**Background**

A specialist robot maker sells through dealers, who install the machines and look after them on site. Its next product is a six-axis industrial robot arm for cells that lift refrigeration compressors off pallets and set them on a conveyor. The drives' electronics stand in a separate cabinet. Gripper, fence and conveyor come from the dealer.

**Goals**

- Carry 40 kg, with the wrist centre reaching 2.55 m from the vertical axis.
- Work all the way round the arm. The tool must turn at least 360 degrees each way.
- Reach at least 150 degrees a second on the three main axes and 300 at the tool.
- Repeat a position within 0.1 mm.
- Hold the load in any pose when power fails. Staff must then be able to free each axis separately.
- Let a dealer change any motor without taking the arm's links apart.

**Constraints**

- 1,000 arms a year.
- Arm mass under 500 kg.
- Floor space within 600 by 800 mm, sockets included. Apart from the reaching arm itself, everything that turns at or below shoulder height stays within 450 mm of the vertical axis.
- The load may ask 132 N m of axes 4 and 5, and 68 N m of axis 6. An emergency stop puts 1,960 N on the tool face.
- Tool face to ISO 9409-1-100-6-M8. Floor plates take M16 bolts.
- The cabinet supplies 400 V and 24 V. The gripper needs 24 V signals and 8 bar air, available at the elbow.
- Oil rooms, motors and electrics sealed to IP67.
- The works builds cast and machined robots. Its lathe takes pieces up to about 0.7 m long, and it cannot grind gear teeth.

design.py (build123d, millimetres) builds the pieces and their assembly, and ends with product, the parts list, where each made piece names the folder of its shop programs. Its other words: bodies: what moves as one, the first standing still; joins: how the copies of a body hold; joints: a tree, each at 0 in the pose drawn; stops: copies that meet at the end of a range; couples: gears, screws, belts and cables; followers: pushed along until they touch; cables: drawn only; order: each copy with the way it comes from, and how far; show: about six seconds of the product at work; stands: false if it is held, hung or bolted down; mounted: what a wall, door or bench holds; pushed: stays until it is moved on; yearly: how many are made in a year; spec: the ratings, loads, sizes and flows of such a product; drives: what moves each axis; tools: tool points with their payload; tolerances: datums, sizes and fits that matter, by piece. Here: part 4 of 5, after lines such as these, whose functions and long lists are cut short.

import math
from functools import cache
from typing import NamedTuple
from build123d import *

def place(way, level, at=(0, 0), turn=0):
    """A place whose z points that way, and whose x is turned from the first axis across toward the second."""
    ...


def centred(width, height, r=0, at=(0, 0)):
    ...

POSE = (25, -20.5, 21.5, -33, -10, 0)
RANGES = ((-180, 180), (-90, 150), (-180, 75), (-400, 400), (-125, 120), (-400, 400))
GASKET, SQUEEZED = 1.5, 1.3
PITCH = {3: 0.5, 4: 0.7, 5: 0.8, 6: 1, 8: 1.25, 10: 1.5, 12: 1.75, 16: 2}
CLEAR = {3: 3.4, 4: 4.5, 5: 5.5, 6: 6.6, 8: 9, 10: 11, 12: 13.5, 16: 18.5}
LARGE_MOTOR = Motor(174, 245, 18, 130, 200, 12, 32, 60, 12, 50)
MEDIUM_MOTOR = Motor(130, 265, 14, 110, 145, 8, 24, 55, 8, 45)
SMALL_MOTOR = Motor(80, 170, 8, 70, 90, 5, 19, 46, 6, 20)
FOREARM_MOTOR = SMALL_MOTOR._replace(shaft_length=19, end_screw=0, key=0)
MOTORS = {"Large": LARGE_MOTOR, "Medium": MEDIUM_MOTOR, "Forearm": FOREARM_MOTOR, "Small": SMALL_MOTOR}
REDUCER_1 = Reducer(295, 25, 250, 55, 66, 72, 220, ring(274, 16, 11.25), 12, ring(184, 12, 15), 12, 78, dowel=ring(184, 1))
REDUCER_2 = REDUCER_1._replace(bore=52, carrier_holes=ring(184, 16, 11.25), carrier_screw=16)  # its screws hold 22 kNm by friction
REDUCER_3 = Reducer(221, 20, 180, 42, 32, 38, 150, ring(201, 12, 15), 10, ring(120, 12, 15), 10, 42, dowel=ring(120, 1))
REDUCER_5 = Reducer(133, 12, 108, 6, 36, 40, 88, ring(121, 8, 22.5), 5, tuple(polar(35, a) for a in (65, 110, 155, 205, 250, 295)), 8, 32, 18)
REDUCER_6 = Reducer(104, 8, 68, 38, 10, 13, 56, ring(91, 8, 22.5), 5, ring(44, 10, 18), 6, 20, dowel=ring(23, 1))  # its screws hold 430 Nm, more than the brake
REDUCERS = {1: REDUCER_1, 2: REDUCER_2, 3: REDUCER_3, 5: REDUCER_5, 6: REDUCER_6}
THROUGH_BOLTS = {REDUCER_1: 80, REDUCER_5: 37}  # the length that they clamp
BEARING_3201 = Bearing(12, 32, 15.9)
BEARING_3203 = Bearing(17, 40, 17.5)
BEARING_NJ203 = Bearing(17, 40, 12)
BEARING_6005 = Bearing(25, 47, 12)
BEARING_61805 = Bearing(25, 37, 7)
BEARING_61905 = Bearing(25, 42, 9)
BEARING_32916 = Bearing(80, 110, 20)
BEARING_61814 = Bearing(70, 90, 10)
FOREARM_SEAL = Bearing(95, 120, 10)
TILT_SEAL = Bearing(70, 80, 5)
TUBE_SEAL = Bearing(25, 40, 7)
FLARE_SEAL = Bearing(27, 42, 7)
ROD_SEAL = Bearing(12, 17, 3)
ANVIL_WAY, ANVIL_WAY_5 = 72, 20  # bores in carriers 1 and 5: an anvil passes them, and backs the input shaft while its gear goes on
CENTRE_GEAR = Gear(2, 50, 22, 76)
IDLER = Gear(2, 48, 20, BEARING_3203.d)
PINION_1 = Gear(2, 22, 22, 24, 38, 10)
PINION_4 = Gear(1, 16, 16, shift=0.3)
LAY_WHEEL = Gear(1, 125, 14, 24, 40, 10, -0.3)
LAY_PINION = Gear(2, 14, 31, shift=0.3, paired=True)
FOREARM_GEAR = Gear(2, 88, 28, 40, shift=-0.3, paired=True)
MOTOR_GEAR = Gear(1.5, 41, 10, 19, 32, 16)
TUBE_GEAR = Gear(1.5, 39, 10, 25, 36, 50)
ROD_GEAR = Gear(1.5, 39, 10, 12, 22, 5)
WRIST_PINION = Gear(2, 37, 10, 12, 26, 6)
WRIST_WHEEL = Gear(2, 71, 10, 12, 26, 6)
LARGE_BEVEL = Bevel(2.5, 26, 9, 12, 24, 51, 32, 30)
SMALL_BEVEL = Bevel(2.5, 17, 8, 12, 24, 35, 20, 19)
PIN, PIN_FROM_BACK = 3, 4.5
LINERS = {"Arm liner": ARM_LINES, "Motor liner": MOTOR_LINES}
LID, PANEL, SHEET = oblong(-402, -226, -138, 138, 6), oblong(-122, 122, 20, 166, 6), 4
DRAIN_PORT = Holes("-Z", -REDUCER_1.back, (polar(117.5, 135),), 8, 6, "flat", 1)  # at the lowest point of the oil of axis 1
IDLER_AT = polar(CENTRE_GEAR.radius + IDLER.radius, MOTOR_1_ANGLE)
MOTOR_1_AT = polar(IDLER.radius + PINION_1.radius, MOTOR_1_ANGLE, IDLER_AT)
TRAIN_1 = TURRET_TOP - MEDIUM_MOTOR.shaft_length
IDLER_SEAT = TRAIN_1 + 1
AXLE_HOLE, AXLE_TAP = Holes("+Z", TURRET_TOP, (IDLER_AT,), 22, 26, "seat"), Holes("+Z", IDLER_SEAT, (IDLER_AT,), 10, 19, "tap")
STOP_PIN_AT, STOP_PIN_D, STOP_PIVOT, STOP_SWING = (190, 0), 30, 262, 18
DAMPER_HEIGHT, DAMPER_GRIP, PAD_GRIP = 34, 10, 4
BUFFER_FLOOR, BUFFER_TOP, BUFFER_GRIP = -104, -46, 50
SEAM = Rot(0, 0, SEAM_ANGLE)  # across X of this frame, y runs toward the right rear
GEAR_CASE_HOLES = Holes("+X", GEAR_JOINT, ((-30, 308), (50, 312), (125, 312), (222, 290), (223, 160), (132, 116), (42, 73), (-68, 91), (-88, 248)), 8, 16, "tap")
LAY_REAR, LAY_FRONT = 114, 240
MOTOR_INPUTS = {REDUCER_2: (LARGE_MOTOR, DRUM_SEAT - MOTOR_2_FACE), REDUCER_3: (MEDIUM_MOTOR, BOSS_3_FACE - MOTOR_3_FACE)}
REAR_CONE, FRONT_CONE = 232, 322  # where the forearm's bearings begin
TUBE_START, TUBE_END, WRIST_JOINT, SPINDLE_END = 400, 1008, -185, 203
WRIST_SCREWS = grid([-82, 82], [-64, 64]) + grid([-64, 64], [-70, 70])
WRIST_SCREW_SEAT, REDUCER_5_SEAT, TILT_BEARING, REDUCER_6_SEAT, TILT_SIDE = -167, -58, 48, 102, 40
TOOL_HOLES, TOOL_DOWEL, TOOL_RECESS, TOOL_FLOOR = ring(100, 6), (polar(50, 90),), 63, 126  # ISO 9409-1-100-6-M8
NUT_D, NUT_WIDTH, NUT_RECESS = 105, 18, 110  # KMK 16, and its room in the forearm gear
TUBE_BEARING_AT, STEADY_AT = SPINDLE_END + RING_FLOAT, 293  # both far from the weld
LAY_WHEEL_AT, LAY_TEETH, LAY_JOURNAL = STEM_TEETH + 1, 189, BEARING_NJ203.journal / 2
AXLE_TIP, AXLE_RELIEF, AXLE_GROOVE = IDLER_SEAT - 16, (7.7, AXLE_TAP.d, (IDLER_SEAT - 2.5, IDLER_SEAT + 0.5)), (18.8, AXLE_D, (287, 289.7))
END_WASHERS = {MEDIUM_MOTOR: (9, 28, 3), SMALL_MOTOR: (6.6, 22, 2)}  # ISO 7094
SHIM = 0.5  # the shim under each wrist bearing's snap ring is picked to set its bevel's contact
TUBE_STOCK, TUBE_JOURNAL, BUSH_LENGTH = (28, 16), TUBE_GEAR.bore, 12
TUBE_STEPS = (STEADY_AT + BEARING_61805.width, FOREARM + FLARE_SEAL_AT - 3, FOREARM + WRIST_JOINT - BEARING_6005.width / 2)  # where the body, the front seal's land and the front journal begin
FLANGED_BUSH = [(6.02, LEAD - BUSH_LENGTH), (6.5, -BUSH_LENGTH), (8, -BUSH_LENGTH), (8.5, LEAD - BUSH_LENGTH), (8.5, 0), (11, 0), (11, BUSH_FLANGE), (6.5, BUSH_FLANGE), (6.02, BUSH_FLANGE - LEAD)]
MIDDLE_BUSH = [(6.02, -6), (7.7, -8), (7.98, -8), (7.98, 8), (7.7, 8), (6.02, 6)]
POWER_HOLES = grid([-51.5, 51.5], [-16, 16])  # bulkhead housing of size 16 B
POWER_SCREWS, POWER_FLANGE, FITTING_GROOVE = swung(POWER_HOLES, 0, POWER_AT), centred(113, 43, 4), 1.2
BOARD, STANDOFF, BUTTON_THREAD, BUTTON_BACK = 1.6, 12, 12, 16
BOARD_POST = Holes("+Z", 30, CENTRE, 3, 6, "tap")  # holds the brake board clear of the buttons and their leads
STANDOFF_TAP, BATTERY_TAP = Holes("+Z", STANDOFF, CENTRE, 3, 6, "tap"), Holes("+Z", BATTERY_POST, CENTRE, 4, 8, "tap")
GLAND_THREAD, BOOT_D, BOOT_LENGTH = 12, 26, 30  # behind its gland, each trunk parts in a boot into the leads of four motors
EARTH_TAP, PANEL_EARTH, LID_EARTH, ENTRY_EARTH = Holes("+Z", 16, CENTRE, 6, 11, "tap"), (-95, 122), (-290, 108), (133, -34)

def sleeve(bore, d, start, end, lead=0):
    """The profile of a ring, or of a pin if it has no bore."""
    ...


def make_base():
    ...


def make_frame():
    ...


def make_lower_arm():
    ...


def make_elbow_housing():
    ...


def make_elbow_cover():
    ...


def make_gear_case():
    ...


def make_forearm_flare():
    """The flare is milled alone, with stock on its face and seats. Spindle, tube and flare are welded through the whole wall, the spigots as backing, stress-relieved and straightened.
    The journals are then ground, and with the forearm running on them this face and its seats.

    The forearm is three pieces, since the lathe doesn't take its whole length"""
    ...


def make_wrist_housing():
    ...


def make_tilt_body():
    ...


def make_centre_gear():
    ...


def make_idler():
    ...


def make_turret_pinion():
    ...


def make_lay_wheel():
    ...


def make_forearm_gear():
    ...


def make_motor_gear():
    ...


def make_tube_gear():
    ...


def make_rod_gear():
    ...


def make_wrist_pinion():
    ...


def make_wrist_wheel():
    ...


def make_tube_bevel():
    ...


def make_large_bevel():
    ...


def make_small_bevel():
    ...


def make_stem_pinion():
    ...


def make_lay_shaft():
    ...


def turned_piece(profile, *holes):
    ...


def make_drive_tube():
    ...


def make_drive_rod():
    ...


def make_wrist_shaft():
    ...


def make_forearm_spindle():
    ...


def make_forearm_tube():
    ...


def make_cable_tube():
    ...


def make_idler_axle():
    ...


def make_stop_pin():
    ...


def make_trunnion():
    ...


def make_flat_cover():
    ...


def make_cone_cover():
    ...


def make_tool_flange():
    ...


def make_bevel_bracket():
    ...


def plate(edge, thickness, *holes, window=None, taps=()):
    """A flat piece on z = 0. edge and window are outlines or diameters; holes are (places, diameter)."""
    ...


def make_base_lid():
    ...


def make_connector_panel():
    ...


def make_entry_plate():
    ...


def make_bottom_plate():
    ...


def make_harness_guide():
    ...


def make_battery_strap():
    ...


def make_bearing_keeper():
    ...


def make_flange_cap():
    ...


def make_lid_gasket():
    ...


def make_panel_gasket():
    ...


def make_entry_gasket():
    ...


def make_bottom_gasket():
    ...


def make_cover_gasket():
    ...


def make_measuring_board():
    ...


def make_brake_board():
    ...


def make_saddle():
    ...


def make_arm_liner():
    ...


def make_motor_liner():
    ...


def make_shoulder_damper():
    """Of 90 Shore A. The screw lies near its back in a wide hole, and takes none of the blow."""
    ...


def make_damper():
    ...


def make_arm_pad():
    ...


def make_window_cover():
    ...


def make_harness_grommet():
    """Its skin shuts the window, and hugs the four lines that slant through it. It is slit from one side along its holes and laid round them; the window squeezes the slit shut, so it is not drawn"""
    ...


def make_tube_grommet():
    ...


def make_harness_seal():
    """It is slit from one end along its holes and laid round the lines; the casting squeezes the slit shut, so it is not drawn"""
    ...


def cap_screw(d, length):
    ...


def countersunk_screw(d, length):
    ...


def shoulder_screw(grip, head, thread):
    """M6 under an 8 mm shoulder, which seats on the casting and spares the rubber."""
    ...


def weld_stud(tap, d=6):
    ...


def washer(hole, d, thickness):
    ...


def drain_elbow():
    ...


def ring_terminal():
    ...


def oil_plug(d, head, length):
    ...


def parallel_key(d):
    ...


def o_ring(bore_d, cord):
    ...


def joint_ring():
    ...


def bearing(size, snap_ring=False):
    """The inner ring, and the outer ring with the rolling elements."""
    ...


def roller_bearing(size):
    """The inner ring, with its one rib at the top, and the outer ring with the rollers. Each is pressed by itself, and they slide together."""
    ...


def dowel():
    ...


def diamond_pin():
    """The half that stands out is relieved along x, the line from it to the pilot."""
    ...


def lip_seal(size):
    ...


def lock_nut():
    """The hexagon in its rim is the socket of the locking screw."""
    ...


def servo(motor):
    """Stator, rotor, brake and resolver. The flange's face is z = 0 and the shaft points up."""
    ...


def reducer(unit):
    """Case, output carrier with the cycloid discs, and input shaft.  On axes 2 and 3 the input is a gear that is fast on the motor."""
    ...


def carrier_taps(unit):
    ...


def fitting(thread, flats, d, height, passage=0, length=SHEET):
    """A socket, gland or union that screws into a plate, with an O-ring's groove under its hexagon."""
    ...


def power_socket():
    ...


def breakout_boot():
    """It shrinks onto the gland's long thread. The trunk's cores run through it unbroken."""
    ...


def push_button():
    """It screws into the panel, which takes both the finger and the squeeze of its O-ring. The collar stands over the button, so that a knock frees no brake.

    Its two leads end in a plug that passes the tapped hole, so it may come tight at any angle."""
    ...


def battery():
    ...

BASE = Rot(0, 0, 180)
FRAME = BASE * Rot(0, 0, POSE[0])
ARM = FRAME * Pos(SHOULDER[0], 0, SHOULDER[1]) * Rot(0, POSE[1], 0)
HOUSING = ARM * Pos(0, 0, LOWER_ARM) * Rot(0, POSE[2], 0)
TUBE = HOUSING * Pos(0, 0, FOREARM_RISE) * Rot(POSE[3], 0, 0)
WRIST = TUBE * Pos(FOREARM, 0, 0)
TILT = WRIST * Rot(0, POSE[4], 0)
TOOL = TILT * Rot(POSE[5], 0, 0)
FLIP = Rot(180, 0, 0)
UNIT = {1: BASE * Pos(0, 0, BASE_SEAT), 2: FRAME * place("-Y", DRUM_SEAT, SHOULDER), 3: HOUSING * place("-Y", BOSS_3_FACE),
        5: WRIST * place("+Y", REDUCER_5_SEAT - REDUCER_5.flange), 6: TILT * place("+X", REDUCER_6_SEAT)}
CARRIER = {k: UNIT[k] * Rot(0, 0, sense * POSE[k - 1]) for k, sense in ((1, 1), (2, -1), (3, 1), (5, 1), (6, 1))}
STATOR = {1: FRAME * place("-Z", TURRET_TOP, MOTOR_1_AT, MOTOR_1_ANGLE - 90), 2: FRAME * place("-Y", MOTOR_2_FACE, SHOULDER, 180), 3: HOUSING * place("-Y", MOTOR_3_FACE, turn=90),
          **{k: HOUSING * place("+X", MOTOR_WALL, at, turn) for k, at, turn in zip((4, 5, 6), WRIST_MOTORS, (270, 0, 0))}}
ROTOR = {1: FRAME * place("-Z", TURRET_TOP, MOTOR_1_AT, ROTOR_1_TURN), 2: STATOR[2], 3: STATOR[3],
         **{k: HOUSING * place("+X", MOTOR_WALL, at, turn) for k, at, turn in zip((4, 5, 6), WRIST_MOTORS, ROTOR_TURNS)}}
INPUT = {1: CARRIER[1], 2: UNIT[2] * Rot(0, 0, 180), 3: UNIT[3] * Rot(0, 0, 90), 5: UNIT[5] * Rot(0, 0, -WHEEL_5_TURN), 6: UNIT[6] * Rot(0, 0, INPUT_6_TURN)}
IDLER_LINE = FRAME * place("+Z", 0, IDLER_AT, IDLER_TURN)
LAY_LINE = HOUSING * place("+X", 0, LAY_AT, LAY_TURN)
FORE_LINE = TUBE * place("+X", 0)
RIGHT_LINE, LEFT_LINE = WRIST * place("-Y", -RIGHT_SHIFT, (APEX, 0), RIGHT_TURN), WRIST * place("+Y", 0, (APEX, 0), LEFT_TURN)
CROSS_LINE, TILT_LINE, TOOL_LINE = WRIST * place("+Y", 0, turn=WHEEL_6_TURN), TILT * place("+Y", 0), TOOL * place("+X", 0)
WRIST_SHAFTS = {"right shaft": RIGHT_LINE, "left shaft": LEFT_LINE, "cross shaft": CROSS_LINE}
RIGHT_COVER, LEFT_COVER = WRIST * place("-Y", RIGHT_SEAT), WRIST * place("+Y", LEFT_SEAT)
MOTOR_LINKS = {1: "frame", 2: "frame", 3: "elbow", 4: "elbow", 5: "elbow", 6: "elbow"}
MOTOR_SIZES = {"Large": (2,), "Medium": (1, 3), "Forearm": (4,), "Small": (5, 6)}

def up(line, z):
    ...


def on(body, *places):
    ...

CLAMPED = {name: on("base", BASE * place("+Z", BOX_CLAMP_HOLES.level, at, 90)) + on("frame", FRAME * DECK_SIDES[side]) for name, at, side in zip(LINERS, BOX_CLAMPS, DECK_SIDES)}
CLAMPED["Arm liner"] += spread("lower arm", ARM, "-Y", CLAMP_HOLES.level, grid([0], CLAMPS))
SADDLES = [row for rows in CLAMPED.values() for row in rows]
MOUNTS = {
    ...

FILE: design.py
    "Flange cap": on("flange", up(TOOL_LINE, TOOL_FLOOR)),
    "Cap screw": on("flange", up(TOOL_LINE, TOOL_FLOOR + 3)),
}
MOUNTS["Spring pin"] = [(body, at * place("+Y", 0, (0, PIN_FROM_BACK - gear.back))) for name, gear in (("Small bevel", SMALL_BEVEL), ("Large bevel", LARGE_BEVEL)) for body, at in MOUNTS[name]]
for k, case_link, carrier_link, input_body in ((1, "base", "frame", "input 1"), (2, "frame", "lower arm", "rotor 2"), (3, "elbow", "lower arm", "rotor 3"),
                                               (5, "forearm", "tilt", "input 5"), (6, "tilt", "flange", "input 6")):
    MOUNTS |= {f"Reducer {k} case": on(case_link, UNIT[k]), f"Reducer {k} carrier": on(carrier_link, CARRIER[k]), f"Reducer {k} input": on(input_body, INPUT[k]),
               f"Reducer {k} O-ring": on(case_link, up(UNIT[k], REDUCERS[k].groove))}
for size, axes in MOTOR_SIZES.items():
    MOUNTS |= {f"{size} motor {part}": [(MOTOR_LINKS[k], STATOR[k]) for k in axes] for part in ("stator", "brake", "resolver")}
    MOUNTS |= {f"{size} motor rotor": [(f"rotor {k}", ROTOR[k]) for k in axes], f"{size} motor O-ring": [(MOTOR_LINKS[k], up(STATOR[k], -0.8)) for k in axes]}

# Bearings: place, then the body and the copy that each ring is pressed on or into; a ring that is clamped or floats has none
BEARINGS = {
    "Idler bearing": [(up(IDLER_LINE, IDLER_SEAT), "frame", None, "idler", "Idler-1")],
    "Forearm bearing": [(up(FORE_LINE, x), "forearm", seat, "elbow", "Gear case-1") for x, seat in ((REAR_CONE, None), (FRONT_CONE, "Forearm spindle-1"))],
    "Lay bearing": [(at, "lay shaft", "Lay shaft-1", "elbow", seat) for at, seat in ((up(LAY_LINE, LAY_REAR), "Elbow housing-1"), (up(LAY_LINE, LAY_FRONT) * FLIP, "Gear case-1"))],
    "Tube bearing": [(up(FORE_LINE, TUBE_BEARING_AT), "drive tube", "Drive tube-1", "forearm", None)],
    "Steady bearing": [(up(FORE_LINE, STEADY_AT), "drive tube", "Drive tube-1", "forearm", None)],
    "Bevel bearing": [(up(FORE_LINE, TUBE_STEPS[2]), "drive tube", "Drive tube-1", "forearm", "Forearm flare-1")],
    "Wrist bearing": [(up(line, SMALL_BEVEL.back), body, f"Wrist shaft-{k}", *seat)
                      for k, (body, line), seat in zip((1, 2, 3), WRIST_SHAFTS.items(), [("forearm", "Bevel bracket-1")] * 2 + [("tilt", "Trunnion-1")])],
    "Tilt bearing": [(up(TILT_LINE, TILT_BEARING), "tilt", "Trunnion-1", "forearm", "Wrist housing-1")],
}

for name, rows in BEARINGS.items():
    MOUNTS |= {f"{name} inner": [(row[1], row[0]) for row in rows], f"{name} outer": [(row[3], row[0]) for row in rows]}


def mounted(name, piece):
    return [at * piece for _, at in MOUNTS[name]]


# Cap screws are of grade 12.9. All but the earth and board screws are set with a thread-locking sealant, which is not drawn
SCREWS = {  # ISO 4762: thread, length
    "Bottom screw": (6, 12), "Lid screw": (6, 14), "Panel screw": (6, 14), "Socket screw": (4, 10), "Earth screw": (6, 10),
    "Board screw": (3, 6), "Battery screw": (4, 8), "Case 1 screw": (12, 45), "Carrier 1 screw": (12, 100), "Pinion screw": (8, 20), "Gear screw": (6, 16),
    "Motor 1 screw": (8, 25), "Motor 2 screw": (12, 35), "Case 2 screw": (12, 45), "Carrier 2 screw": (16, 55), "Carrier 3 screw": (10, 40),
    "Saddle screw": (6, 12), "Case 3 screw": (10, 40), "Motor 3 screw": (8, 30), "Wrist motor screw": (5, 16),
    "Elbow cover screw": (6, 20), "Entry screw": (5, 14), "Gear case screw": (8, 35), "Guide screw": (6, 12),
    "Forearm gear screw": (8, 25), "Bracket screw": (6, 20), "Wrist screw": (8, 30), "Case 5 screw": (5, 20), "Wrist cover screw": (4, 8),
    "Carrier 5 screw": (8, 50), "Trunnion screw": (4, 25), "Case 6 screw": (5, 16), "Flange screw": (6, 16), "Input 2 screw": (12, 40), "Input 3 screw": (8, 30), "Keeper screw": (4, 22)}
O_RINGS = {"Button O-ring": (BUTTON_THREAD, 1.5), "Drain O-ring": (10, 1.5), "Axle O-ring": (18.5, 2), "Gland O-ring": (20, 1.5), "Union O-ring": (16, 1.5), "Cable tube O-ring": (ANVIL_WAY - 3.5, 2), "Cover O-ring": (153.5, 1.5),
           **{f"Reducer {k} O-ring": (unit.body - 3.5, 2) for k, unit in REDUCERS.items()},
           **{f"{size} motor O-ring": (motor.pilot + 2, 2) for size, motor in MOTORS.items()}}

if __name__ == "__main__":
    assembly = Compound(children=[
        *mounted("Base", make_base()),  # Base
        *mounted("Bottom gasket", make_bottom_gasket()),  # Bottom gasket
        *mounted("Bottom plate", make_bottom_plate()),  # Bottom plate
        *mounted("Harness seal", make_harness_seal()),  # Harness seal
        *mounted("Lid gasket", make_lid_gasket()),  # Lid gasket
        *mounted("Base lid", make_base_lid()),  # Base lid
        *mounted("Panel gasket", make_panel_gasket()),  # Panel gasket
        *mounted("Connector panel", make_connector_panel()),  # Connector panel
        *mounted("Measuring board", make_measuring_board()),  # Measuring board
        *mounted("Brake board", make_brake_board()),  # Brake board
        *mounted("Saddle", make_saddle()),  # Saddle
        *mounted("Arm liner", make_arm_liner()),  # Arm liner
        *mounted("Motor liner", make_motor_liner()),  # Motor liner
        *mounted("Frame", make_frame()),  # Frame
        *mounted("Cable tube", make_cable_tube()),  # Cable tube
        *mounted("Stop pin", make_stop_pin()),  # Stop pin
        *mounted("Centre gear", make_centre_gear()),  # Centre gear
        *mounted("Idler", make_idler()),  # Idler
        *mounted("Idler axle", make_idler_axle()),  # Idler axle
        *mounted("Turret pinion", make_turret_pinion()),  # Turret pinion
        *mounted("Lower arm", make_lower_arm()),  # Lower arm
        *mounted("Shoulder damper", make_shoulder_damper()),  # Shoulder damper
        *mounted("Damper", make_damper()),  # Damper
        *mounted("Arm pad", make_arm_pad()),  # Arm pad
        *mounted("Window cover", make_window_cover()),  # Window cover
        *mounted("Harness grommet", make_harness_grommet()),  # Harness grommet
        *mounted("Elbow housing", make_elbow_housing()),  # Elbow housing
        *mounted("Cover gasket", make_cover_gasket()),  # Cover gasket
        *mounted("Elbow cover", make_elbow_cover()),  # Elbow cover
        *mounted("Entry gasket", make_entry_gasket()),  # Entry gasket
        *mounted("Entry plate", make_entry_plate()),  # Entry plate
        *mounted("Gear case", make_gear_case()),  # Gear case
        *mounted("Harness guide", make_harness_guide()),  # Harness guide
        *mounted("Stem pinion", make_stem_pinion()),  # Stem pinion
        *mounted("Motor gear", make_motor_gear()),  # Motor gear
        *mounted("Lay shaft", make_lay_shaft()),  # Lay shaft
        *mounted("Lay wheel", make_lay_wheel()),  # Lay wheel
        *mounted("Forearm spindle", make_forearm_spindle()),  # Forearm spindle
        *mounted("Forearm tube", make_forearm_tube()),  # Forearm tube
        *mounted("Forearm flare", make_forearm_flare()),  # Forearm flare
        *mounted("Forearm gear", make_forearm_gear()),  # Forearm gear
        *mounted("Drive tube", make_drive_tube()),  # Drive tube
        *mounted("Tube gear", make_tube_gear()),  # Tube gear
        *mounted("Tube bevel", make_tube_bevel()),  # Tube bevel
        *mounted("Drive rod", make_drive_rod()),  # Drive rod
        *mounted("Rod gear", make_rod_gear()),  # Rod gear
        *mounted("Bevel bracket", make_bevel_bracket()),  # Bevel bracket
        *mounted("Bearing keeper", make_bearing_keeper()),  # Bearing keeper
        *mounted("Wrist shaft", make_wrist_shaft()),  # Wrist shaft
        *mounted("Large bevel", make_large_bevel()),  # Large bevel
        *mounted("Small bevel", make_small_bevel()),  # Small bevel
        *mounted("Wrist pinion", make_wrist_pinion()),  # Wrist pinion
        *mounted("Wrist wheel", make_wrist_wheel()),  # Wrist wheel
        *mounted("Wrist housing", make_wrist_housing()),  # Wrist housing
        *mounted("Flat cover", make_flat_cover()),  # Flat cover
        *mounted("Cone cover", make_cone_cover()),  # Cone cover
        *mounted("Tilt body", make_tilt_body()),  # Tilt body
        *mounted("Trunnion", make_trunnion()),  # Trunnion
        *mounted("Tool flange", make_tool_flange()),  # Tool flange
        *mounted("Flange cap", make_flange_cap()),  # Flange cap
        *mounted("Large motor stator", servo(LARGE_MOTOR)[0]),  # Large motor stator
        *mounted("Large motor rotor", servo(LARGE_MOTOR)[1]),  # Large motor rotor
        *mounted("Large motor brake", servo(LARGE_MOTOR)[2]),  # Large motor brake
        *mounted("Large motor resolver", servo(LARGE_MOTOR)[3]),  # Large motor resolver
        *mounted("Medium motor stator", servo(MEDIUM_MOTOR)[0]),  # Medium motor stator
        *mounted("Medium motor rotor", servo(MEDIUM_MOTOR)[1]),  # Medium motor rotor
        *mounted("Medium motor brake", servo(MEDIUM_MOTOR)[2]),  # Medium motor brake
        *mounted("Medium motor resolver", servo(MEDIUM_MOTOR)[3]),  # Medium motor resolver
        *mounted("Forearm motor stator", servo(FOREARM_MOTOR)[0]),  # Forearm motor stator
        *mounted("Forearm motor rotor", servo(FOREARM_MOTOR)[1]),  # Forearm motor rotor
        *mounted("Forearm motor brake", servo(FOREARM_MOTOR)[2]),  # Forearm motor brake
        *mounted("Forearm motor resolver", servo(FOREARM_MOTOR)[3]),  # Forearm motor resolver
        *mounted("Small motor stator", servo(SMALL_MOTOR)[0]),  # Small motor stator
        *mounted("Small motor rotor", servo(SMALL_MOTOR)[1]),  # Small motor rotor
        *mounted("Small motor brake", servo(SMALL_MOTOR)[2]),  # Small motor brake
        *mounted("Small motor resolver", servo(SMALL_MOTOR)[3]),  # Small motor resolver
        *mounted("Reducer 1 case", reducer(REDUCER_1)[0]),  # Reducer 1 case
        *mounted("Reducer 1 carrier", reducer(REDUCER_1)[1]),  # Reducer 1 carrier
        *mounted("Reducer 1 input", reducer(REDUCER_1)[2]),  # Reducer 1 input
        *mounted("Reducer 2 case", reducer(REDUCER_2)[0]),  # Reducer 2 case
        *mounted("Reducer 2 carrier", reducer(REDUCER_2)[1]),  # Reducer 2 carrier
        *mounted("Reducer 2 input", reducer(REDUCER_2)[2]),  # Reducer 2 input
        *mounted("Reducer 3 case", reducer(REDUCER_3)[0]),  # Reducer 3 case
        *mounted("Reducer 3 carrier", reducer(REDUCER_3)[1]),  # Reducer 3 carrier
        *mounted("Reducer 3 input", reducer(REDUCER_3)[2]),  # Reducer 3 input
        *mounted("Reducer 5 case", reducer(REDUCER_5)[0]),  # Reducer 5 case
        *mounted("Reducer 5 carrier", reducer(REDUCER_5)[1]),  # Reducer 5 carrier
        *mounted("Reducer 5 input", reducer(REDUCER_5)[2]),  # Reducer 5 input
        *mounted("Reducer 6 case", reducer(REDUCER_6)[0]),  # Reducer 6 case
        *mounted("Reducer 6 carrier", reducer(REDUCER_6)[1]),  # Reducer 6 carrier
        *mounted("Reducer 6 input", reducer(REDUCER_6)[2]),  # Reducer 6 input
        *mounted("Idler bearing inner", bearing(BEARING_3203)[0]),  # Idler bearing inner
        *mounted("Idler bearing outer", bearing(BEARING_3203)[1]),  # Idler bearing outer
        *mounted("Forearm bearing inner", bearing(BEARING_32916)[0]),  # Forearm bearing inner
        *mounted("Forearm bearing outer", bearing(BEARING_32916)[1]),  # Forearm bearing outer
        *mounted("Lay bearing inner", roller_bearing(BEARING_NJ203)[0]),  # Lay bearing inner
        *mounted("Lay bearing outer", roller_bearing(BEARING_NJ203)[1]),  # Lay bearing outer
        *mounted("Tube bearing inner", bearing(BEARING_61905)[0]),  # Tube bearing inner
        *mounted("Tube bearing outer", bearing(BEARING_61905)[1]),  # Tube bearing outer
        *mounted("Steady bearing inner", bearing(BEARING_61805)[0]),  # Steady bearing inner
        *mounted("Steady bearing outer", bearing(BEARING_61805)[1]),  # Steady bearing outer
        *mounted("Bevel bearing inner", bearing(BEARING_6005)[0]),  # Bevel bearing inner
        *mounted("Bevel bearing outer", bearing(BEARING_6005)[1]),  # Bevel bearing outer
        *mounted("Wrist bearing inner", bearing(BEARING_3201, snap_ring=True)[0]),  # Wrist bearing inner
        *mounted("Wrist bearing outer", bearing(BEARING_3201, snap_ring=True)[1]),  # Wrist bearing outer
        *mounted("Tilt bearing inner", bearing(BEARING_61814)[0]),  # Tilt bearing inner
        *mounted("Tilt bearing outer", bearing(BEARING_61814)[1]),  # Tilt bearing outer
        *mounted("Forearm seal", lip_seal(FOREARM_SEAL)),  # Forearm seal
        *mounted("Tilt seal", lip_seal(TILT_SEAL)),  # Tilt seal
        *mounted("Tube seal", lip_seal(TUBE_SEAL)),  # Tube seal
        *mounted("Flare seal", lip_seal(FLARE_SEAL)),  # Flare seal
        *mounted("Rod seal", lip_seal(ROD_SEAL)),  # Rod seal
        *mounted("Bevel shim", plate(35, 1, window=TUBE_JOURNAL + 0.1)),  # Bevel shim
        *mounted("Bearing shim", plate(37.5, SHIM, window=BEARING_3201.d + 0.1)),  # Bearing shim
        *mounted("Wrist O-ring", joint_ring()),  # Wrist O-ring
        *mounted("Lock nut", lock_nut()),  # Lock nut
        *mounted("Flanged bush", turned_piece(FLANGED_BUSH)),  # Flanged bush
        *mounted("Middle bush", turned_piece(MIDDLE_BUSH)),  # Middle bush
        *mounted("Lay key", parallel_key(24)),  # Lay key
        *mounted("Tube key", parallel_key(TUBE_JOURNAL)),  # Tube key
        *mounted("Small key", parallel_key(12)),  # Small key
        *mounted("Spring pin", turned_piece(sleeve(1.8, PIN, -12, 12))),  # Spring pin
        *mounted("Stem pin", turned_piece(sleeve(1.8, PIN, -9, 9))),  # Stem pin
        *mounted("Dowel", dowel()),  # Dowel
        *mounted("Diamond pin", diamond_pin()),  # Diamond pin
        *mounted("Large oil plug", oil_plug(16, 21, 12)),  # Large oil plug
        *mounted("Small oil plug", oil_plug(10, 14, 7)),  # Small oil plug
        *mounted("Filler plug", oil_plug(10, 10, 7)),  # Filler plug
        *mounted("Vent plug", oil_plug(6, 10, 6)),  # Vent plug
        *mounted("Drain elbow", drain_elbow()),  # Drain elbow
        *mounted("Drain union", fitting(10, 17, 14, 16)),  # Drain union
        *mounted("Power socket", power_socket()),  # Power socket
        *mounted("Socket gasket", plate(POWER_FLANGE, GASKET, (POWER_HOLES, CLEAR[4]), window=centred(82, 36, 3))),  # Socket gasket
        *mounted("Gland O-ring", o_ring(*O_RINGS["Gland O-ring"])),  # Gland O-ring
        *mounted("Union O-ring", o_ring(*O_RINGS["Union O-ring"])),  # Union O-ring
        *mounted("Signal socket", fitting(20, 24, 23, 24)),  # Signal socket
        *mounted("Air union", fitting(16, 22, 16, 20, 8)),  # Air union
        *mounted("Gland", fitting(20, 24, 22, 24, 14.5, GLAND_THREAD)),  # Gland
        *mounted("Breakout boot", breakout_boot()),  # Breakout boot
        *mounted("Board post", weld_stud(BOARD_POST)),  # Board post
        *mounted("Brake button", push_button()),  # Brake button
        *mounted("Button O-ring", o_ring(*O_RINGS["Button O-ring"])),  # Button O-ring
        *mounted("Battery", battery()),  # Battery
        *mounted("Battery pad", plate(centred(40, 48), 7)),  # Battery pad
        *mounted("Battery post", weld_stud(BATTERY_TAP)),  # Battery post
        *mounted("Battery strap", make_battery_strap()),  # Battery strap
        *mounted("Earth terminal", ring_terminal()),  # Earth terminal
        *mounted("Earth stud", weld_stud(EARTH_TAP, 10)),  # Earth stud
        *mounted("Pinion washer", washer(*END_WASHERS[MEDIUM_MOTOR])),  # Pinion washer
        *mounted("Gear washer", washer(*END_WASHERS[SMALL_MOTOR])),  # Gear washer
        *mounted("Pinion screw", cap_screw(*SCREWS["Pinion screw"])),  # Pinion screw
        *mounted("Gear screw", cap_screw(*SCREWS["Gear screw"])),  # Gear screw
        *mounted("Standoff", weld_stud(STANDOFF_TAP)),  # Standoff
        *mounted("Cap screw", countersunk_screw(3, 8)),  # Cap screw
        *mounted("Reducer 1 O-ring", o_ring(*O_RINGS["Reducer 1 O-ring"])),  # Reducer 1 O-ring
        *mounted("Reducer 2 O-ring", o_ring(*O_RINGS["Reducer 2 O-ring"])),  # Reducer 2 O-ring
        *mounted("Reducer 3 O-ring", o_ring(*O_RINGS["Reducer 3 O-ring"])),  # Reducer 3 O-ring
        *mounted("Reducer 5 O-ring", o_ring(*O_RINGS["Reducer 5 O-ring"])),  # Reducer 5 O-ring
        *mounted("Reducer 6 O-ring", o_ring(*O_RINGS["Reducer 6 O-ring"])),  # Reducer 6 O-ring
        *mounted("Large motor O-ring", o_ring(*O_RINGS["Large motor O-ring"])),  # Large motor O-ring
        *mounted("Medium motor O-ring", o_ring(*O_RINGS["Medium motor O-ring"])),  # Medium motor O-ring
        *mounted("Forearm motor O-ring", o_ring(*O_RINGS["Forearm motor O-ring"])),  # Forearm motor O-ring
        *mounted("Small motor O-ring", o_ring(*O_RINGS["Small motor O-ring"])),  # Small motor O-ring
        *mounted("Cable tube O-ring", o_ring(*O_RINGS["Cable tube O-ring"])),  # Cable tube O-ring
        *mounted("Tube grommet", make_tube_grommet()),  # Tube grommet
        *mounted("Cover O-ring", o_ring(*O_RINGS["Cover O-ring"])),  # Cover O-ring
        *mounted("Axle O-ring", o_ring(*O_RINGS["Axle O-ring"])),  # Axle O-ring
        *mounted("Drain O-ring", o_ring(*O_RINGS["Drain O-ring"])),  # Drain O-ring
        *mounted("Bottom screw", cap_screw(*SCREWS["Bottom screw"])),  # Bottom screw
        *mounted("Lid screw", cap_screw(*SCREWS["Lid screw"])),  # Lid screw
        *mounted("Panel screw", cap_screw(*SCREWS["Panel screw"])),  # Panel screw
        *mounted("Socket screw", cap_screw(*SCREWS["Socket screw"])),  # Socket screw
        *mounted("Earth screw", cap_screw(*SCREWS["Earth screw"])),  # Earth screw
        *mounted("Board screw", cap_screw(*SCREWS["Board screw"])),  # Board screw
        *mounted("Battery screw", cap_screw(*SCREWS["Battery screw"])),  # Battery screw
        *mounted("Case 1 screw", cap_screw(*SCREWS["Case 1 screw"])),  # Case 1 screw
        *mounted("Carrier 1 screw", cap_screw(*SCREWS["Carrier 1 screw"])),  # Carrier 1 screw
        *mounted("Stop pin screw", countersunk_screw(12, 60)),  # Stop pin screw
        *mounted("Motor 1 screw", cap_screw(*SCREWS["Motor 1 screw"])),  # Motor 1 screw
        *mounted("Motor 2 screw", cap_screw(*SCREWS["Motor 2 screw"])),  # Motor 2 screw
        *mounted("Case 2 screw", cap_screw(*SCREWS["Case 2 screw"])),  # Case 2 screw
        *mounted("Carrier 2 screw", cap_screw(*SCREWS["Carrier 2 screw"])),  # Carrier 2 screw
        *mounted("Carrier 3 screw", cap_screw(*SCREWS["Carrier 3 screw"])),  # Carrier 3 screw
        *mounted("Shoulder damper screw", shoulder_screw(BUFFER_GRIP, 5.5, 11)),  # Shoulder damper screw
        *mounted("Damper screw", shoulder_screw(DAMPER_GRIP, 5.5, 11)),  # Damper screw
        *mounted("Pad screw", shoulder_screw(PAD_GRIP, 3.1, 9)),  # Pad screw
        *mounted("Saddle screw", cap_screw(*SCREWS["Saddle screw"])),  # Saddle screw
        *mounted("Case 3 screw", cap_screw(*SCREWS["Case 3 screw"])),  # Case 3 screw
        *mounted("Motor 3 screw", cap_screw(*SCREWS["Motor 3 screw"])),  # Motor 3 screw
        *mounted("Wrist motor screw", cap_screw(*SCREWS["Wrist motor screw"])),  # Wrist motor screw
        *mounted("Elbow cover screw", cap_screw(*SCREWS["Elbow cover screw"])),  # Elbow cover screw
        *mounted("Entry screw", cap_screw(*SCREWS["Entry screw"])),  # Entry screw
        *mounted("Gear case screw", cap_screw(*SCREWS["Gear case screw"])),  # Gear case screw
        *mounted("Guide screw", cap_screw(*SCREWS["Guide screw"])),  # Guide screw
        *mounted("Forearm gear screw", cap_screw(*SCREWS["Forearm gear screw"])),  # Forearm gear screw
        *mounted("Bracket screw", cap_screw(*SCREWS["Bracket screw"])),  # Bracket screw
        *mounted("Wrist screw", cap_screw(*SCREWS["Wrist screw"])),  # Wrist screw
        *mounted("Case 5 screw", cap_screw(*SCREWS["Case 5 screw"])),  # Case 5 screw
        *mounted("Wrist cover screw", cap_screw(*SCREWS["Wrist cover screw"])),  # Wrist cover screw
        *mounted("Carrier 5 screw", cap_screw(*SCREWS["Carrier 5 screw"])),  # Carrier 5 screw
        *mounted("Trunnion screw", cap_screw(*SCREWS["Trunnion screw"])),  # Trunnion screw
        *mounted("Case 6 screw", cap_screw(*SCREWS["Case 6 screw"])),  # Case 6 screw
        *mounted("Flange screw", cap_screw(*SCREWS["Flange screw"])),  # Flange screw
        *mounted("Input 2 screw", cap_screw(*SCREWS["Input 2 screw"])),  # Input 2 screw
        *mounted("Input 3 screw", cap_screw(*SCREWS["Input 3 screw"])),  # Input 3 screw
        *mounted("Keeper screw", cap_screw(*SCREWS["Keeper screw"])),  # Keeper screw
    ])


# ---- The product
def point(frame, *at):
    return [round(v, 3) for v in (frame * Pos(*at or (0, 0, 0))).position]


def heading(frame, *along):
    return [round(v, 6) for v in (frame * Pos(*along or (0, 0, 1))).position - frame.position]


def copies(name, *numbers):
    return [f"{name}-{k}" for k in numbers or range(1, len(MOUNTS[name]) + 1)]


def made(material, finish, *names):
    return {name: {"folder": name.lower().replace(" ", "_").replace("-", "_"), "material": material, "finish": finish} for name in names}


def bought(name, material, finish, grams, **more):
    return {"bought": name, "material": material, "finish": finish, "grams": grams, **more}


def stud(d, pitch, length, start=0):
    return [{"male": True, "d": d, "pitch": pitch, "from": [0, 0, -start], "to": [0, 0, -start - length]}]


def tapped(holes):
    return [{"male": False, "d": holes.d, "pitch": holes.pitch or PITCH[holes.d], "from": point(at), "to": point(at, 0, 0, -holes.depth)} for at in holes.places()]


ORANGE = "#e08a1e paint"
RATIOS = {1: 57, 2: 162, 3: 145, 5: 41, 6: 37}
PIECES = {
    **made("ductile iron", ORANGE, "Base", "Frame", "Lower arm", "Tilt body"),
    **made("aluminium A356", ORANGE, "Elbow housing", "Elbow cover", "Gear case", "Wrist housing"),
    **made("aluminium 6061-T6", ORANGE, "Flat cover", "Cone cover"),
    **made("aluminium 7075-T6", "aluminium", "Bevel bracket"),
    **made("cast steel", ORANGE, "Forearm flare"),
    **made("structural steel S355", ORANGE, "Forearm spindle", "Forearm tube"),
    **made("structural steel S355", "blackened steel", "Cable tube"),
    **made("mild steel S235", ORANGE, "Base lid", "Connector panel", "Entry plate", "Bottom plate"),
    **made("mild steel S235", "zinc steel", "Saddle", "Battery strap", "Harness guide", "Flange cap"),
    **made("mild steel S235", "steel", "Bearing keeper"),
    **made("alloy steel 42CrMo4", "steel", "Idler axle", "Wrist shaft", "Trunnion", "Drive tube", "Drive rod"),
    **made("alloy steel 42CrMo4", "nickel", "Stop pin", "Tool flange"),
    **made("case-hardening steel 16MnCr5", "steel", "Centre gear", "Idler", "Turret pinion", "Stem pinion", "Motor gear", "Lay shaft", "Lay wheel", "Forearm gear", "Tube gear", "Rod gear",
           "Tube bevel", "Large bevel", "Small bevel", "Wrist pinion", "Wrist wheel"),
    **made("rubber NBR", "black rubber", "Bottom gasket", "Lid gasket", "Panel gasket", "Cover gasket", "Entry gasket", "Harness grommet", "Tube grommet", "Harness seal", *LINERS),
    **made("rubber NBR", "#e08a1e rubber", "Shoulder damper", "Damper", "Arm pad", "Window cover"),
    **made("FR4", "green", "Measuring board", "Brake board"),
    **{name: {"bought": f"ISO4762 M{d}x{length}"} for name, (d, length) in SCREWS.items()},
    **{name: {"bought": f"ORING {d:g}x{cord:g}"} for name, (d, cord) in O_RINGS.items()},
    "Cap screw": {"bought": "ISO10642 M3x8"},
    "Dowel": {"bought": "ISO2338 8x20"},
    "Diamond pin": bought("diamond locating pin 8x20, hardened and ground, shank p6, lands g6", "steel", "steel", 6),
    "Stop pin screw": {"bought": "ISO10642 M12x60"},
    "Socket screw": bought("socket head sealing screw M4x10, O-ring under the head", "stainless steel", "stainless steel", 2, threads=stud(4, PITCH[4], SCREWS["Socket screw"][1])),
    "Shoulder damper screw": bought("shoulder screw ISO7379 8x50, M6", "steel", "blackened steel", 27, threads=stud(6, PITCH[6], 11, BUFFER_GRIP)),
    "Damper screw": bought("shoulder screw ISO7379 8x10, M6", "steel", "blackened steel", 11, threads=stud(6, PITCH[6], 11, DAMPER_GRIP)),
    "Pad screw": bought("low head shoulder screw 8x4, M6", "steel", "blackened steel", 6, threads=stud(6, PITCH[6], 9, PAD_GRIP)),
    "Pinion washer": bought("large washer ISO7094 M8", "steel", "steel", 13),
    "Gear washer": bought("large washer ISO7094 M6", "steel", "steel", 5),
    "Standoff": bought("tapped weld stud ISO13918 IT M3, 6x12", "mild steel", "steel", 2, threads=tapped(STANDOFF_TAP)),
    "Board post": bought("tapped weld stud ISO13918 IT M3, 6x30", "mild steel", "steel", 6, threads=tapped(BOARD_POST)),
    "Battery post": bought("tapped weld stud ISO13918 IT M4, 6x20", "mild steel", "steel", 4, threads=tapped(BATTERY_TAP)),
    "Earth stud": bought("tapped weld stud ISO13918 IT M6, 10x16", "mild steel", "steel", 8, threads=tapped(EARTH_TAP)),
    "Battery pad": bought("self-adhesive EPDM foam pad 40x48x7", "foam", "black rubber", 2),
    "Earth terminal": bought("crimp ring terminal M6, 6 mm2, with locking teeth", "copper", "nickel", 3),
    "Spring pin": bought("spring pin ISO8752 3x24", "spring steel", "blackened steel", 1),
    "Stem pin": bought("spring pin ISO8752 3x18", "spring steel", "blackened steel", 0.7),
    "Lay key": bought("parallel key DIN6885 8x7x18", "steel", "steel", 7),
    "Tube key": bought("parallel key DIN6885-3 6x4x20", "steel", "steel", 3.5),
    "Small key": bought("parallel key DIN6885 4x4x10", "steel", "steel", 1.2),
    "Lock nut": bought("shaft nut KMK16, M80x2, with locking screw", "steel", "steel", 450, threads=[{"male": False, "d": 80, "pitch": 2, "from": [0, 0, 0], "to": [0, 0, NUT_WIDTH]}]),
    "Flanged bush": bought("flanged plain bush 12x17x12, sintered bronze", "bronze", "bronze", 11),
    "Middle bush": bought("plain bush 12x16x16, oil-filled sintered bronze", "bronze", "bronze", 9),
    "Bevel shim": bought("shim ring DIN988 25x35, pack of 1 mm", "steel", "steel", 4),
    "Bearing shim": bought("shim ring 32x37.5, pack of 0.5 mm", "steel", "steel", 1),
    **{name: bought(f"radial lip seal {size.bore}x{size.d}x{size.width} FKM", "rubber FKM", "black rubber", grams)
       for name, size, grams in (("Tube seal", TUBE_SEAL, 10), ("Flare seal", FLARE_SEAL, 11), ("Rod seal", ROD_SEAL, 1))},
    "Forearm seal": bought("radial lip seal 95x120x10 FKM", "rubber FKM", "black rubber", 60),
    "Tilt seal": bought("radial lip seal 70x80x5 FKM", "rubber FKM", "black rubber", 10),
    "Wrist O-ring": bought("O-ring 168x2.5 NBR", "rubber NBR", "black rubber", 3),
    "Large oil plug": bought("screw plug DIN908 M16x1.5 with sealing ring", "steel", "zinc steel", 25, threads=stud(16, 1.5, 12)),
    "Small oil plug": bought("screw plug DIN908 M10x1 with sealing ring", "steel", "zinc steel", 7, threads=stud(10, 1, 7)),
    "Filler plug": bought("taper plug DIN906 M10x1", "steel", "zinc steel", 5, threads=stud(10, 1, 7)),
    "Vent plug": bought("screw plug M6 with sealing ring", "steel", "zinc steel", 3, threads=stud(6, PITCH[6], 6)),
    "Drain elbow": bought("swivel hose elbow M8x1 with sealing ring, for 8 mm oil hose", "brass", "nickel", 18, threads=stud(DRAIN_PORT.d, DRAIN_PORT.pitch, 5)),
    "Drain union": bought("bulkhead oil drain coupling M10x1, self-closing", "brass", "nickel", 20, threads=stud(10, 1, SHEET)),
    "Power socket": bought("keyed modular panel socket, size 16 B, 32 poles + earth, 500 V, motor contacts 40 A steady and 70 A peak, IP67", "aluminium", "grey paint", 260),
    "Socket gasket": bought("flange gasket for a bulkhead housing of size 16 B", "rubber NBR", "black rubber", 3),
    "Signal socket": bought("keyed round panel socket, 19 poles, IP67", "brass", "nickel", 55, threads=stud(20, 1.5, SHEET)),
    "Air union": bought("bulkhead air union M16x1.5, 24 degree cone", "brass", "nickel", 35, threads=stud(16, 1.5, SHEET)),
    "Gland": bought("cable gland M20x1.5, long thread, IP68, with the insert for its cables", "brass", "nickel", 40, threads=stud(20, 1.5, GLAND_THREAD)),
    "Breakout boot": bought("four-way cable breakout boot, heat-shrink, adhesive-lined, 1 kV", "HDPE", "black plastic", 9),
    "Brake button": bought("panel push button switch M12x1, IP67, momentary, 24 V 3 A, with two leads and a JST XH plug", "stainless steel", "stainless steel", 12, threads=stud(BUTTON_THREAD, 1, SHEET)),
    "Battery": bought("lithium primary battery pack 3.6 V 7.2 Ah with protection fuse and plug", "PVC", "blue plastic", 60),
}
# The motors are wound for 1.25 to 1.32 Nm/A: at full axis speed (3780, 4725, 4230, 2050, 3120 and 4050 rpm) the highest back EMF is 357 V, on axis 2
for size, motor, rating, grams in (("Large", LARGE_MOTOR, "5.5 kW, 26 Nm at stall, 70 Nm at 56 A peak, 44 Nm", (14500, 6500, 2700, 170)),
                                   ("Medium", MEDIUM_MOTOR, "3.5 kW, 12 Nm at stall, 33 Nm at 25 A peak, 20 Nm", (7200, 3200, 1400, 200)),
                                   ("Forearm", FOREARM_MOTOR, "1 kW, short bored shaft, 3.2 Nm at stall, 9.5 Nm at 7.5 A peak, 4.5 Nm", (2200, 830, 450, 150)),
                                   ("Small", SMALL_MOTOR, "1 kW, 3.2 Nm at stall, 9.5 Nm at 7.5 A peak, 4.5 Nm", (2200, 900, 450, 150))):
    PIECES |= {f"{size} motor {part}": bought(f"AC servo motor 400 V {rating} brake on 24 V, resolver, PTC in the winding, to 5000 rpm", material, finish, mass)
               for (part, material, finish), mass in zip((("stator", "aluminium", ORANGE), ("rotor", "steel", "steel"), ("brake", "steel", "blackened steel"), ("resolver", "steel", "copper")), grams)}
    if motor.end_screw:
        PIECES[f"{size} motor rotor"]["threads"] = tapped(motor.end_tap)
# Reducers 1 and 2 have the same case and main bearings. The robot's tilting moment is 6850 Nm at work and 14090 Nm in an emergency stop
MAIN_BEARINGS = "tilting moment 7050 Nm, 14100 Nm momentary"
for k, rating, grams in ((1, f"1470 Nm, hollow, {MAIN_BEARINGS}", (13000, 22500, 1500)), (2, f"3700 Nm, {MAIN_BEARINGS}", (14000, 28500, 1500)), (3, "1225 Nm", (5400, 8000, 500)),
                         (5, "245 Nm", (1400, 1300, 200)), (6, "80 Nm, 400 Nm momentary", (720, 790, 130))):
    PIECES |= {f"Reducer {k} {part}": bought(f"cycloidal reducer {RATIOS[k]}:1, {rating}, with main bearings and lip seal", "steel", ORANGE if part == "case" and k < 4 else "blackened steel", mass)
               for part, mass in zip(("case", "carrier", "input"), grams)}
    if REDUCERS[k] not in THROUGH_BOLTS:
        PIECES[f"Reducer {k} carrier"]["threads"] = tapped(carrier_taps(REDUCERS[k]))
PIECES["Reducer 1 case"]["threads"] = tapped(DRAIN_PORT)
PIECES["Frame"]["threads"] = tapped(AXLE_TAP)
PIECES["Idler axle"]["threads"] = stud(AXLE_TAP.d, PITCH[AXLE_TAP.d], AXLE_RELIEF[2][0] - AXLE_TIP, -AXLE_RELIEF[2][0])
for name, kind, grams in (("Idler", "double-row angular-contact ball bearing 3203, 17x40x17.5", 96), ("Forearm", "tapered roller bearing 32916, 80x110x20", 550),
                          ("Lay", "cylindrical roller bearing NJ203 C3, separable, 17x40x12", 70), ("Tube", "ball bearing 61905, 25x42x9", 45), ("Steady", "sealed ball bearing 61805-2RS C3, 25x37x7", 22),
                          ("Bevel", "ball bearing 6005 C3, 25x47x12", 80), ("Wrist", "double-row angular-contact ball bearing 3201 C3 with snap ring", 58),
                          ("Tilt", "ball bearing 61814 C3, 70x90x10", 140)):
    ring_share = 0.23 if name == "Lay" else 0.35  # an NJ bearing's inner ring is a thin sleeve
    PIECES |= {f"{name} bearing {part}": bought(kind, "bearing steel 100Cr6", "steel", round(grams * share)) for part, share in (("inner", ring_share), ("outer", 1 - ring_share))}

# Pins, bushes, lip seals and the bearings on the ends of the drive tube and on the wrist shafts are drawn at nominal size, and grip by their own tolerance
PRESSED = [("Cable tube-1", "Frame-1"), *zip(copies("Tube grommet"), ["Cable tube-1"] * 2), ("Centre gear-1", "Reducer 1 input-1"), ("Turret pinion-1", "Medium motor rotor-1"),
           ("Reducer 2 input-1", "Large motor rotor-1"), ("Reducer 3 input-1", "Medium motor rotor-2"),
           ("Stem pinion-1", "Forearm motor rotor-1"), ("Stem pin-1", "Forearm motor rotor-1"), *zip(copies("Motor gear"), copies("Small motor rotor")),
           ("Lay wheel-1", "Lay shaft-1"), ("Forearm gear-1", "Forearm spindle-1"),
           ("Tube gear-1", "Drive tube-1"), ("Tube bevel-1", "Drive tube-1"), ("Rod gear-1", "Drive rod-1"),
           *zip(copies("Spring pin"), copies("Small bevel") + copies("Large bevel")),
           *zip(copies("Wrist pinion") + copies("Wrist wheel"), ("Wrist shaft-1", "Wrist shaft-2", "Reducer 5 input-1", "Wrist shaft-3")),
           *zip(copies("Flanged bush") + copies("Rod seal"), ["Drive tube-1"] * 4),
           *zip(copies("Dowel"), ["Elbow housing-1"] * 2 + ["Forearm flare-1"] * 2 + ["Reducer 6 carrier-1"]), *[(f"Diamond pin-{k}", f"Reducer {k} carrier-1") for k in (1, 2, 3)],
           *zip(copies("Window cover") + copies("Harness grommet"), ["Lower arm-1"] * 4), ("Harness seal-1", "Base-1"),
           ("Forearm seal-1", "Gear case-1"), ("Tilt seal-1", "Wrist housing-1"), ("Tube seal-1", "Forearm spindle-1"), ("Flare seal-1", "Forearm flare-1"),
           *[(f"{name} {part}-{k}", seat) for name, rows in BEARINGS.items() for k, row in enumerate(rows, 1) for part, seat in (("inner", row[2]), ("outer", row[4])) if seat]]
WELDED = [("Forearm spindle-1", "Forearm tube-1"), ("Forearm flare-1", "Forearm tube-1"), *zip(copies("Battery post") + copies("Standoff") + copies("Board post"), ["Base lid-1"] * 6 + ["Connector panel-1"] * 4),
          *zip(copies("Earth stud"), ("Connector panel-1", "Base lid-1", "Entry plate-1"))]
BONDED = [("Large bevel-1", "Wrist shaft-1"), *zip(copies("Small bevel"), ("Drive rod-1", "Wrist shaft-2", "Wrist shaft-3", "Reducer 6 input-1")), ("Middle bush-1", "Drive tube-1")]
SEALED = [("Gear case-1", "Elbow housing-1"), ("Reducer 1 carrier-1", "Frame-1"), ("Reducer 5 carrier-1", "Tilt body-1"), ("Trunnion-1", "Tilt body-1")]


def hinge(name, carrier, body, frame, *along):
    return {"name": name, "type": "hinge", "on": carrier, "moves": body, "at": point(frame), "axis": heading(frame, *along)}


LINKS = {"base": BASE, "frame": FRAME, "lower arm": ARM, "elbow": HOUSING, "forearm": TUBE, "tilt": TILT, "flange": TOOL}
AXES = [(UNIT[1], 0, 0, 1), (UNIT[2], 0, 0, -1), (UNIT[3], 0, 0, -1), (up(FORE_LINE, FRONT_CONE), 0, 0, 1), (TILT_LINE, 0, 0, 1), (UNIT[6], 0, 0, 1)]
JOINTS = [hinge(f"axis {k + 1}", *list(LINKS)[k:k + 2], *AXES[k]) | {"range": [end - POSE[k] for end in RANGES[k]]} for k in range(6)]
JOINTS += [hinge(body, carrier, body, line) for body, carrier, line in (
    *[(f"rotor {k}", link, ROTOR[k]) for k, link in MOTOR_LINKS.items()], ("input 1", "frame", INPUT[1]), ("idler", "frame", up(IDLER_LINE, TRAIN_1 + 10)),
    ("lay shaft", "elbow", up(LAY_LINE, LAY_TEETH)), ("drive tube", "forearm", up(FORE_LINE, TUBE_START)), ("drive rod", "forearm", up(FORE_LINE, TUBE_START)),
    ("right shaft", "forearm", up(RIGHT_LINE, 43)), ("left shaft", "forearm", up(LEFT_LINE, 43)), ("cross shaft", "tilt", up(CROSS_LINE, 43)),
    ("input 5", "forearm", INPUT[5]), ("input 6", "tilt", INPUT[6]))]
JOINTS += [hinge("stop pin", "frame", "stop pin", FRAME * Pos(*STOP_PIN_AT, STOP_PIVOT), 1, 0, 0) | {"range": [-STOP_SWING, STOP_SWING], "holds_by": "load"}]


def couple(follows, drive, ratio, *between):
    return {"follows": follows, "drive": drive, "ratio": ratio, "between": list(between)}

# The wrist is a differential: to hold their axes still, motors 5 and 6 turn with axis 4, and motor 6 with axis 5.
# Each couple follows one axis only, and leaves those added turns out
COUPLES = [
    *[couple(shaft, f"axis {k}", sense * RATIOS[k], f"Reducer {k} input-1", f"Reducer {k} carrier-1") | {"unit": True}
      for k, shaft, sense in ((1, "input 1", 1), (2, "rotor 2", -1), (3, "rotor 3", 1), (5, "input 5", 1), (6, "input 6", 1))],
    couple("idler", "input 1", -CENTRE_GEAR.teeth / IDLER.teeth, "Idler-1", "Centre gear-1"),
    couple("rotor 1", "idler", IDLER.teeth / PINION_1.teeth, "Turret pinion-1", "Idler-1"),
    couple("lay shaft", "axis 4", -FOREARM_GEAR.teeth / LAY_PINION.teeth, "Lay shaft-1", "Forearm gear-1"),
    couple("rotor 4", "lay shaft", -LAY_WHEEL.teeth / PINION_4.teeth, "Stem pinion-1", "Lay wheel-1"),
    couple("right shaft", "input 5", WRIST_WHEEL.teeth / WRIST_PINION.teeth, "Wrist pinion-1", "Wrist wheel-1"),
    couple("drive tube", "right shaft", 1, "Tube bevel-1", "Large bevel-1"),
    couple("rotor 5", "drive tube", -TUBE_GEAR.teeth / MOTOR_GEAR.teeth, "Motor gear-1", "Tube gear-1"),
    couple("cross shaft", "input 6", -1, "Small bevel-3", "Small bevel-4"),
    couple("left shaft", "cross shaft", -WRIST_WHEEL.teeth / WRIST_PINION.teeth, "Wrist pinion-2", "Wrist wheel-2"),
    couple("drive rod", "left shaft", 1, "Small bevel-1", "Small bevel-2"),
    couple("rotor 6", "drive rod", -ROD_GEAR.teeth / MOTOR_GEAR.teeth, "Motor gear-2", "Rod gear-1"),
]


def put(names, travel=0, frame=None, *along):
    """One step. The copies come along their own z, or along that way of a frame; a negative travel brings them from the other side."""
    names = [names] if isinstance(names, str) else names
    names = [copy for name in names for copy in (copies(name) if name in MOUNTS else [name])]
    if not travel:
        return {"put": names}
    if frame is None:
        piece, _, number = names[0].rpartition("-")
        frame = MOUNTS[piece][int(number) - 1][1]
    return {"put": names, "from": [math.copysign(1, travel) * v for v in heading(frame, *along)], "travel": abs(travel)}


def screw_in(name, *numbers):
    return put(copies(name, *numbers), SCREWS[name][1] + 2)


def aside(name, *steps):
    return {"group": name, "steps": list(steps)}


def rings(name, k=1):
    return [f"{name} bearing inner-{k}", f"{name} bearing outer-{k}"]


def key_in(copy):
    piece, _, number = copy.rpartition("-")
    return put(copy, 12, MOUNTS[piece][int(number) - 1][1], 1, 0, 0)


def motor_aside(k, *gear, pin=()):
    size, number = next((size, axes.index(k) + 1) for size, axes in MOTOR_SIZES.items() if k in axes)
    return aside(f"motor {k}", put([f"{size} motor {part}-{number}" for part in ("stator", "rotor", "brake", "resolver")]), put(f"{size} motor O-ring-{number}", 80),
                 *[put(name, 130, ROTOR[k]) for name in gear], *[put(name, 40) for name in pin])


def reducer_aside(k, *steps):
    parts = ("case", "carrier") if REDUCERS[k] in MOTOR_INPUTS else ("case", "carrier", "input")
    return aside(f"reducer {k}", put([f"Reducer {k} {part}" for part in parts]), put(f"Reducer {k} O-ring", math.copysign(100, REDUCERS[k].groove)), *steps)


def bevel_shaft(k, bevel, pin):
    """The pinion is shrunk onto its shaft at the bench; the shaft then slides through its bearing into the bevel."""
    return [aside(f"wrist shaft {k}", put(f"Wrist shaft-{k}"), key_in(f"Small key-{k}"), put(f"Wrist pinion-{k}", -30)),
            put(bevel, 70, FORE_LINE), put(f"@wrist shaft {k}", 50, MOUNTS["Wrist shaft"][k - 1][1]), put(pin, 50)]


def earth(travel, *numbers):
    return [put(copies(name, *numbers), travel) for name in ("Earth terminal", "Earth screw")]


def clamp(name, k, travel=45):
    saddle = SADDLES.index(CLAMPED[name][k - 1]) + 1
    return [put(f"{name}-{k}", travel, SADDLES[saddle - 1][1]), put(f"Saddle-{saddle}", travel), put(copies("Saddle screw", 2 * saddle - 1, 2 * saddle), travel)]


def under_cover(k):
    return {"put": [f"@motor {k}"], "path": [heading(HOUSING, -70 if k == 4 else -60, 0, 0), heading(HOUSING * SEAM, 400, 0, 0)]}


ORDER = [
    aside("turret",
          put("Base"), reducer_aside(1, put("Centre gear", 40), put("Diamond pin-1", 30)), put("@reducer 1", 120, BASE), screw_in("Case 1 screw"), put("Drain elbow", 80),
          aside("frame", put("Frame"), aside("idler", put("Idler"), put(rings("Idler"), -30)),
                {"put": ["@idler"], "path": [heading(FRAME, *(Vector(MOTOR_1_AT) - Vector(IDLER_AT))), [0, 0, 80]]},
                aside("axle", put("Idler axle"), put("Axle O-ring", 30)), put("@axle", 90, BASE),
                put("Stop pin", -60), put("Stop pin screw", 62), put("Large oil plug", 30), put("Filler plug", 30)),
          put("@frame", 140, BASE), screw_in("Carrier 1 screw"),
          aside("cable tube", put("Cable tube"), put("Cable tube O-ring", -20)), put("@cable tube", -320, BASE), put("Tube grommet-1", 35), put("Tube grommet-2", 95),
          put("Bottom gasket", 30), put("Bottom plate", 30), screw_in("Bottom screw")),
    put("@turret"),
    motor_aside(1, "Turret pinion", "Pinion washer", "Pinion screw"), put("@motor 1", 100, BASE), screw_in("Motor 1 screw"),
    reducer_aside(2, put("Diamond pin-2", 30)), put("@reducer 2", 160, UNIT[2]), screw_in("Case 2 screw"),
    motor_aside(2, "Reducer 2 input", "Input 2 screw"), put("@motor 2", -180, UNIT[2]), screw_in("Motor 2 screw"),
    aside("lower arm", put("Lower arm"), put("Shoulder damper", 70), put("Shoulder damper screw", 80), put("Damper", 60), put("Damper screw", 40),
          put("Arm pad", 20), put("Pad screw", 20), put("Window cover", 20)),
    put("@lower arm", 100, UNIT[2]), screw_in("Carrier 2 screw"),
    aside("upper arm",
          put("Elbow housing"), put(copies("Dowel", 1, 2), 30), put("Lay bearing outer-1", 90), put(copies("Small oil plug", 1, 2), 20), put("Small oil plug-3", 20), put("Small oil plug-4", 20),
          aside("shaft unit",
                put("Gear case"), put("Small oil plug-7", 20), put(rings("Forearm", 2), 50), put("Forearm seal", 30), put("Lay bearing outer-2", 70),
                aside("forearm", put("Forearm spindle"), put("Forearm tube", 40), put("Forearm flare", 40, FORE_LINE), put(copies("Dowel", 3, 4), 30)),
                put("@forearm", 180, FORE_LINE), put(rings("Forearm", 1), -80), put("Lock nut", -60),  # a sleeve backs the front cone from behind as the spindle enters it
                aside("drive tube", put("Drive tube"), put("Middle bush", 520), put("Rod seal-1", -30), put("Rod seal-2", -30), put("Flanged bush-1", 20), put("Flanged bush-2", 20)),
                put("@drive tube", 1060, FORE_LINE), put("Flare seal", -80), put(rings("Bevel"), 70), put(rings("Steady"), -180), put("Tube seal", -100), put(rings("Tube"), -90),
                put("Forearm gear", -90), screw_in("Forearm gear screw"),
                aside("bracket", put("Bevel bracket"), put("Bearing shim-1", -25), put("Bearing shim-2", -25), put(rings("Wrist", 1), -25), put(rings("Wrist", 2), -25)),
                put("@bracket", 60, FORE_LINE), screw_in("Bracket screw"), put("Bevel shim", 110), key_in("Tube key-2"), put("Tube bevel", 110), key_in("Tube key-1"), put("Tube gear", -80),
                put("Bearing keeper", 60, FORE_LINE), screw_in("Keeper screw", 1, 2), screw_in("Keeper screw", 3, 4),
                aside("drive rod", put("Drive rod"), put("Small bevel-1", 30), put("Spring pin-1", 40)), put("@drive rod", 1080, FORE_LINE), key_in("Small key-4"), put("Rod gear", -30),
                aside("lay shaft", put("Lay shaft"), key_in("Lay key-1"), put("Lay wheel", -50), put("Lay bearing inner-1", -20), put("Lay bearing inner-2", -20)), put("@lay shaft", -130, LAY_LINE),
                *bevel_shaft(2, "Small bevel-2", "Spring pin-2"), *bevel_shaft(1, "Large bevel", "Spring pin-5")),
          put("@shaft unit", 90, FORE_LINE), *[screw_in("Gear case screw", k + 1) for k in range(len(GEAR_CASE_HOLES.at))], put("Harness guide", 8), screw_in("Guide screw"),
          aside("wrist",
                put("Wrist housing"), put("Tilt seal", -60), put("Small oil plug-5", 20), put("Vent plug", 20),
                aside("tilt", put("Tilt body"), reducer_aside(6, put("Small bevel-4", 30), put("Spring pin-4", 40), put("Dowel-5", 30)), put("@reducer 6", 110, TOOL_LINE), screw_in("Case 6 screw"),
                      put("Tool flange", 20), screw_in("Flange screw"), put("Flange cap", 20), put("Cap screw", 20)),
                put("@tilt", 170, FORE_LINE), reducer_aside(5), put("@reducer 5", -90, TILT_LINE), screw_in("Case 5 screw"), screw_in("Carrier 5 screw"), put("Wrist wheel-1", -50),
                aside("trunnion", put("Trunnion"), put(rings("Tilt"), -40), put("Bearing shim-3", -20), put(rings("Wrist", 3), -30), aside("cross shaft", put("Wrist shaft-3"), key_in("Small key-3")),
                      put("@cross shaft", 60, CROSS_LINE), put("Small bevel-3", 30), put("Spring pin-3", 60)),
                put("@trunnion", 90, TILT_LINE), screw_in("Trunnion screw"), put("Wrist wheel-2", -50),
                aside("flat cover", put("Flat cover"), put("Cover O-ring-1", -20), put("Small oil plug-6", 20)), put("@flat cover", 20, RIGHT_COVER), screw_in("Wrist cover screw", *range(1, 7)),
                aside("cone cover", put("Cone cover"), put("Cover O-ring-2", -20)), put("@cone cover", 20, LEFT_COVER), screw_in("Wrist cover screw", *range(7, 13))),
          put("Wrist O-ring", 140), put("@wrist", 140, FORE_LINE),
          *[{"put": [copy], "path": [heading(WRIST, 32, 0, 0), heading(WRIST, 0, 0, 3 * z)]} for copy, (_, z) in zip(copies("Wrist screw"), WRIST_SCREWS)],
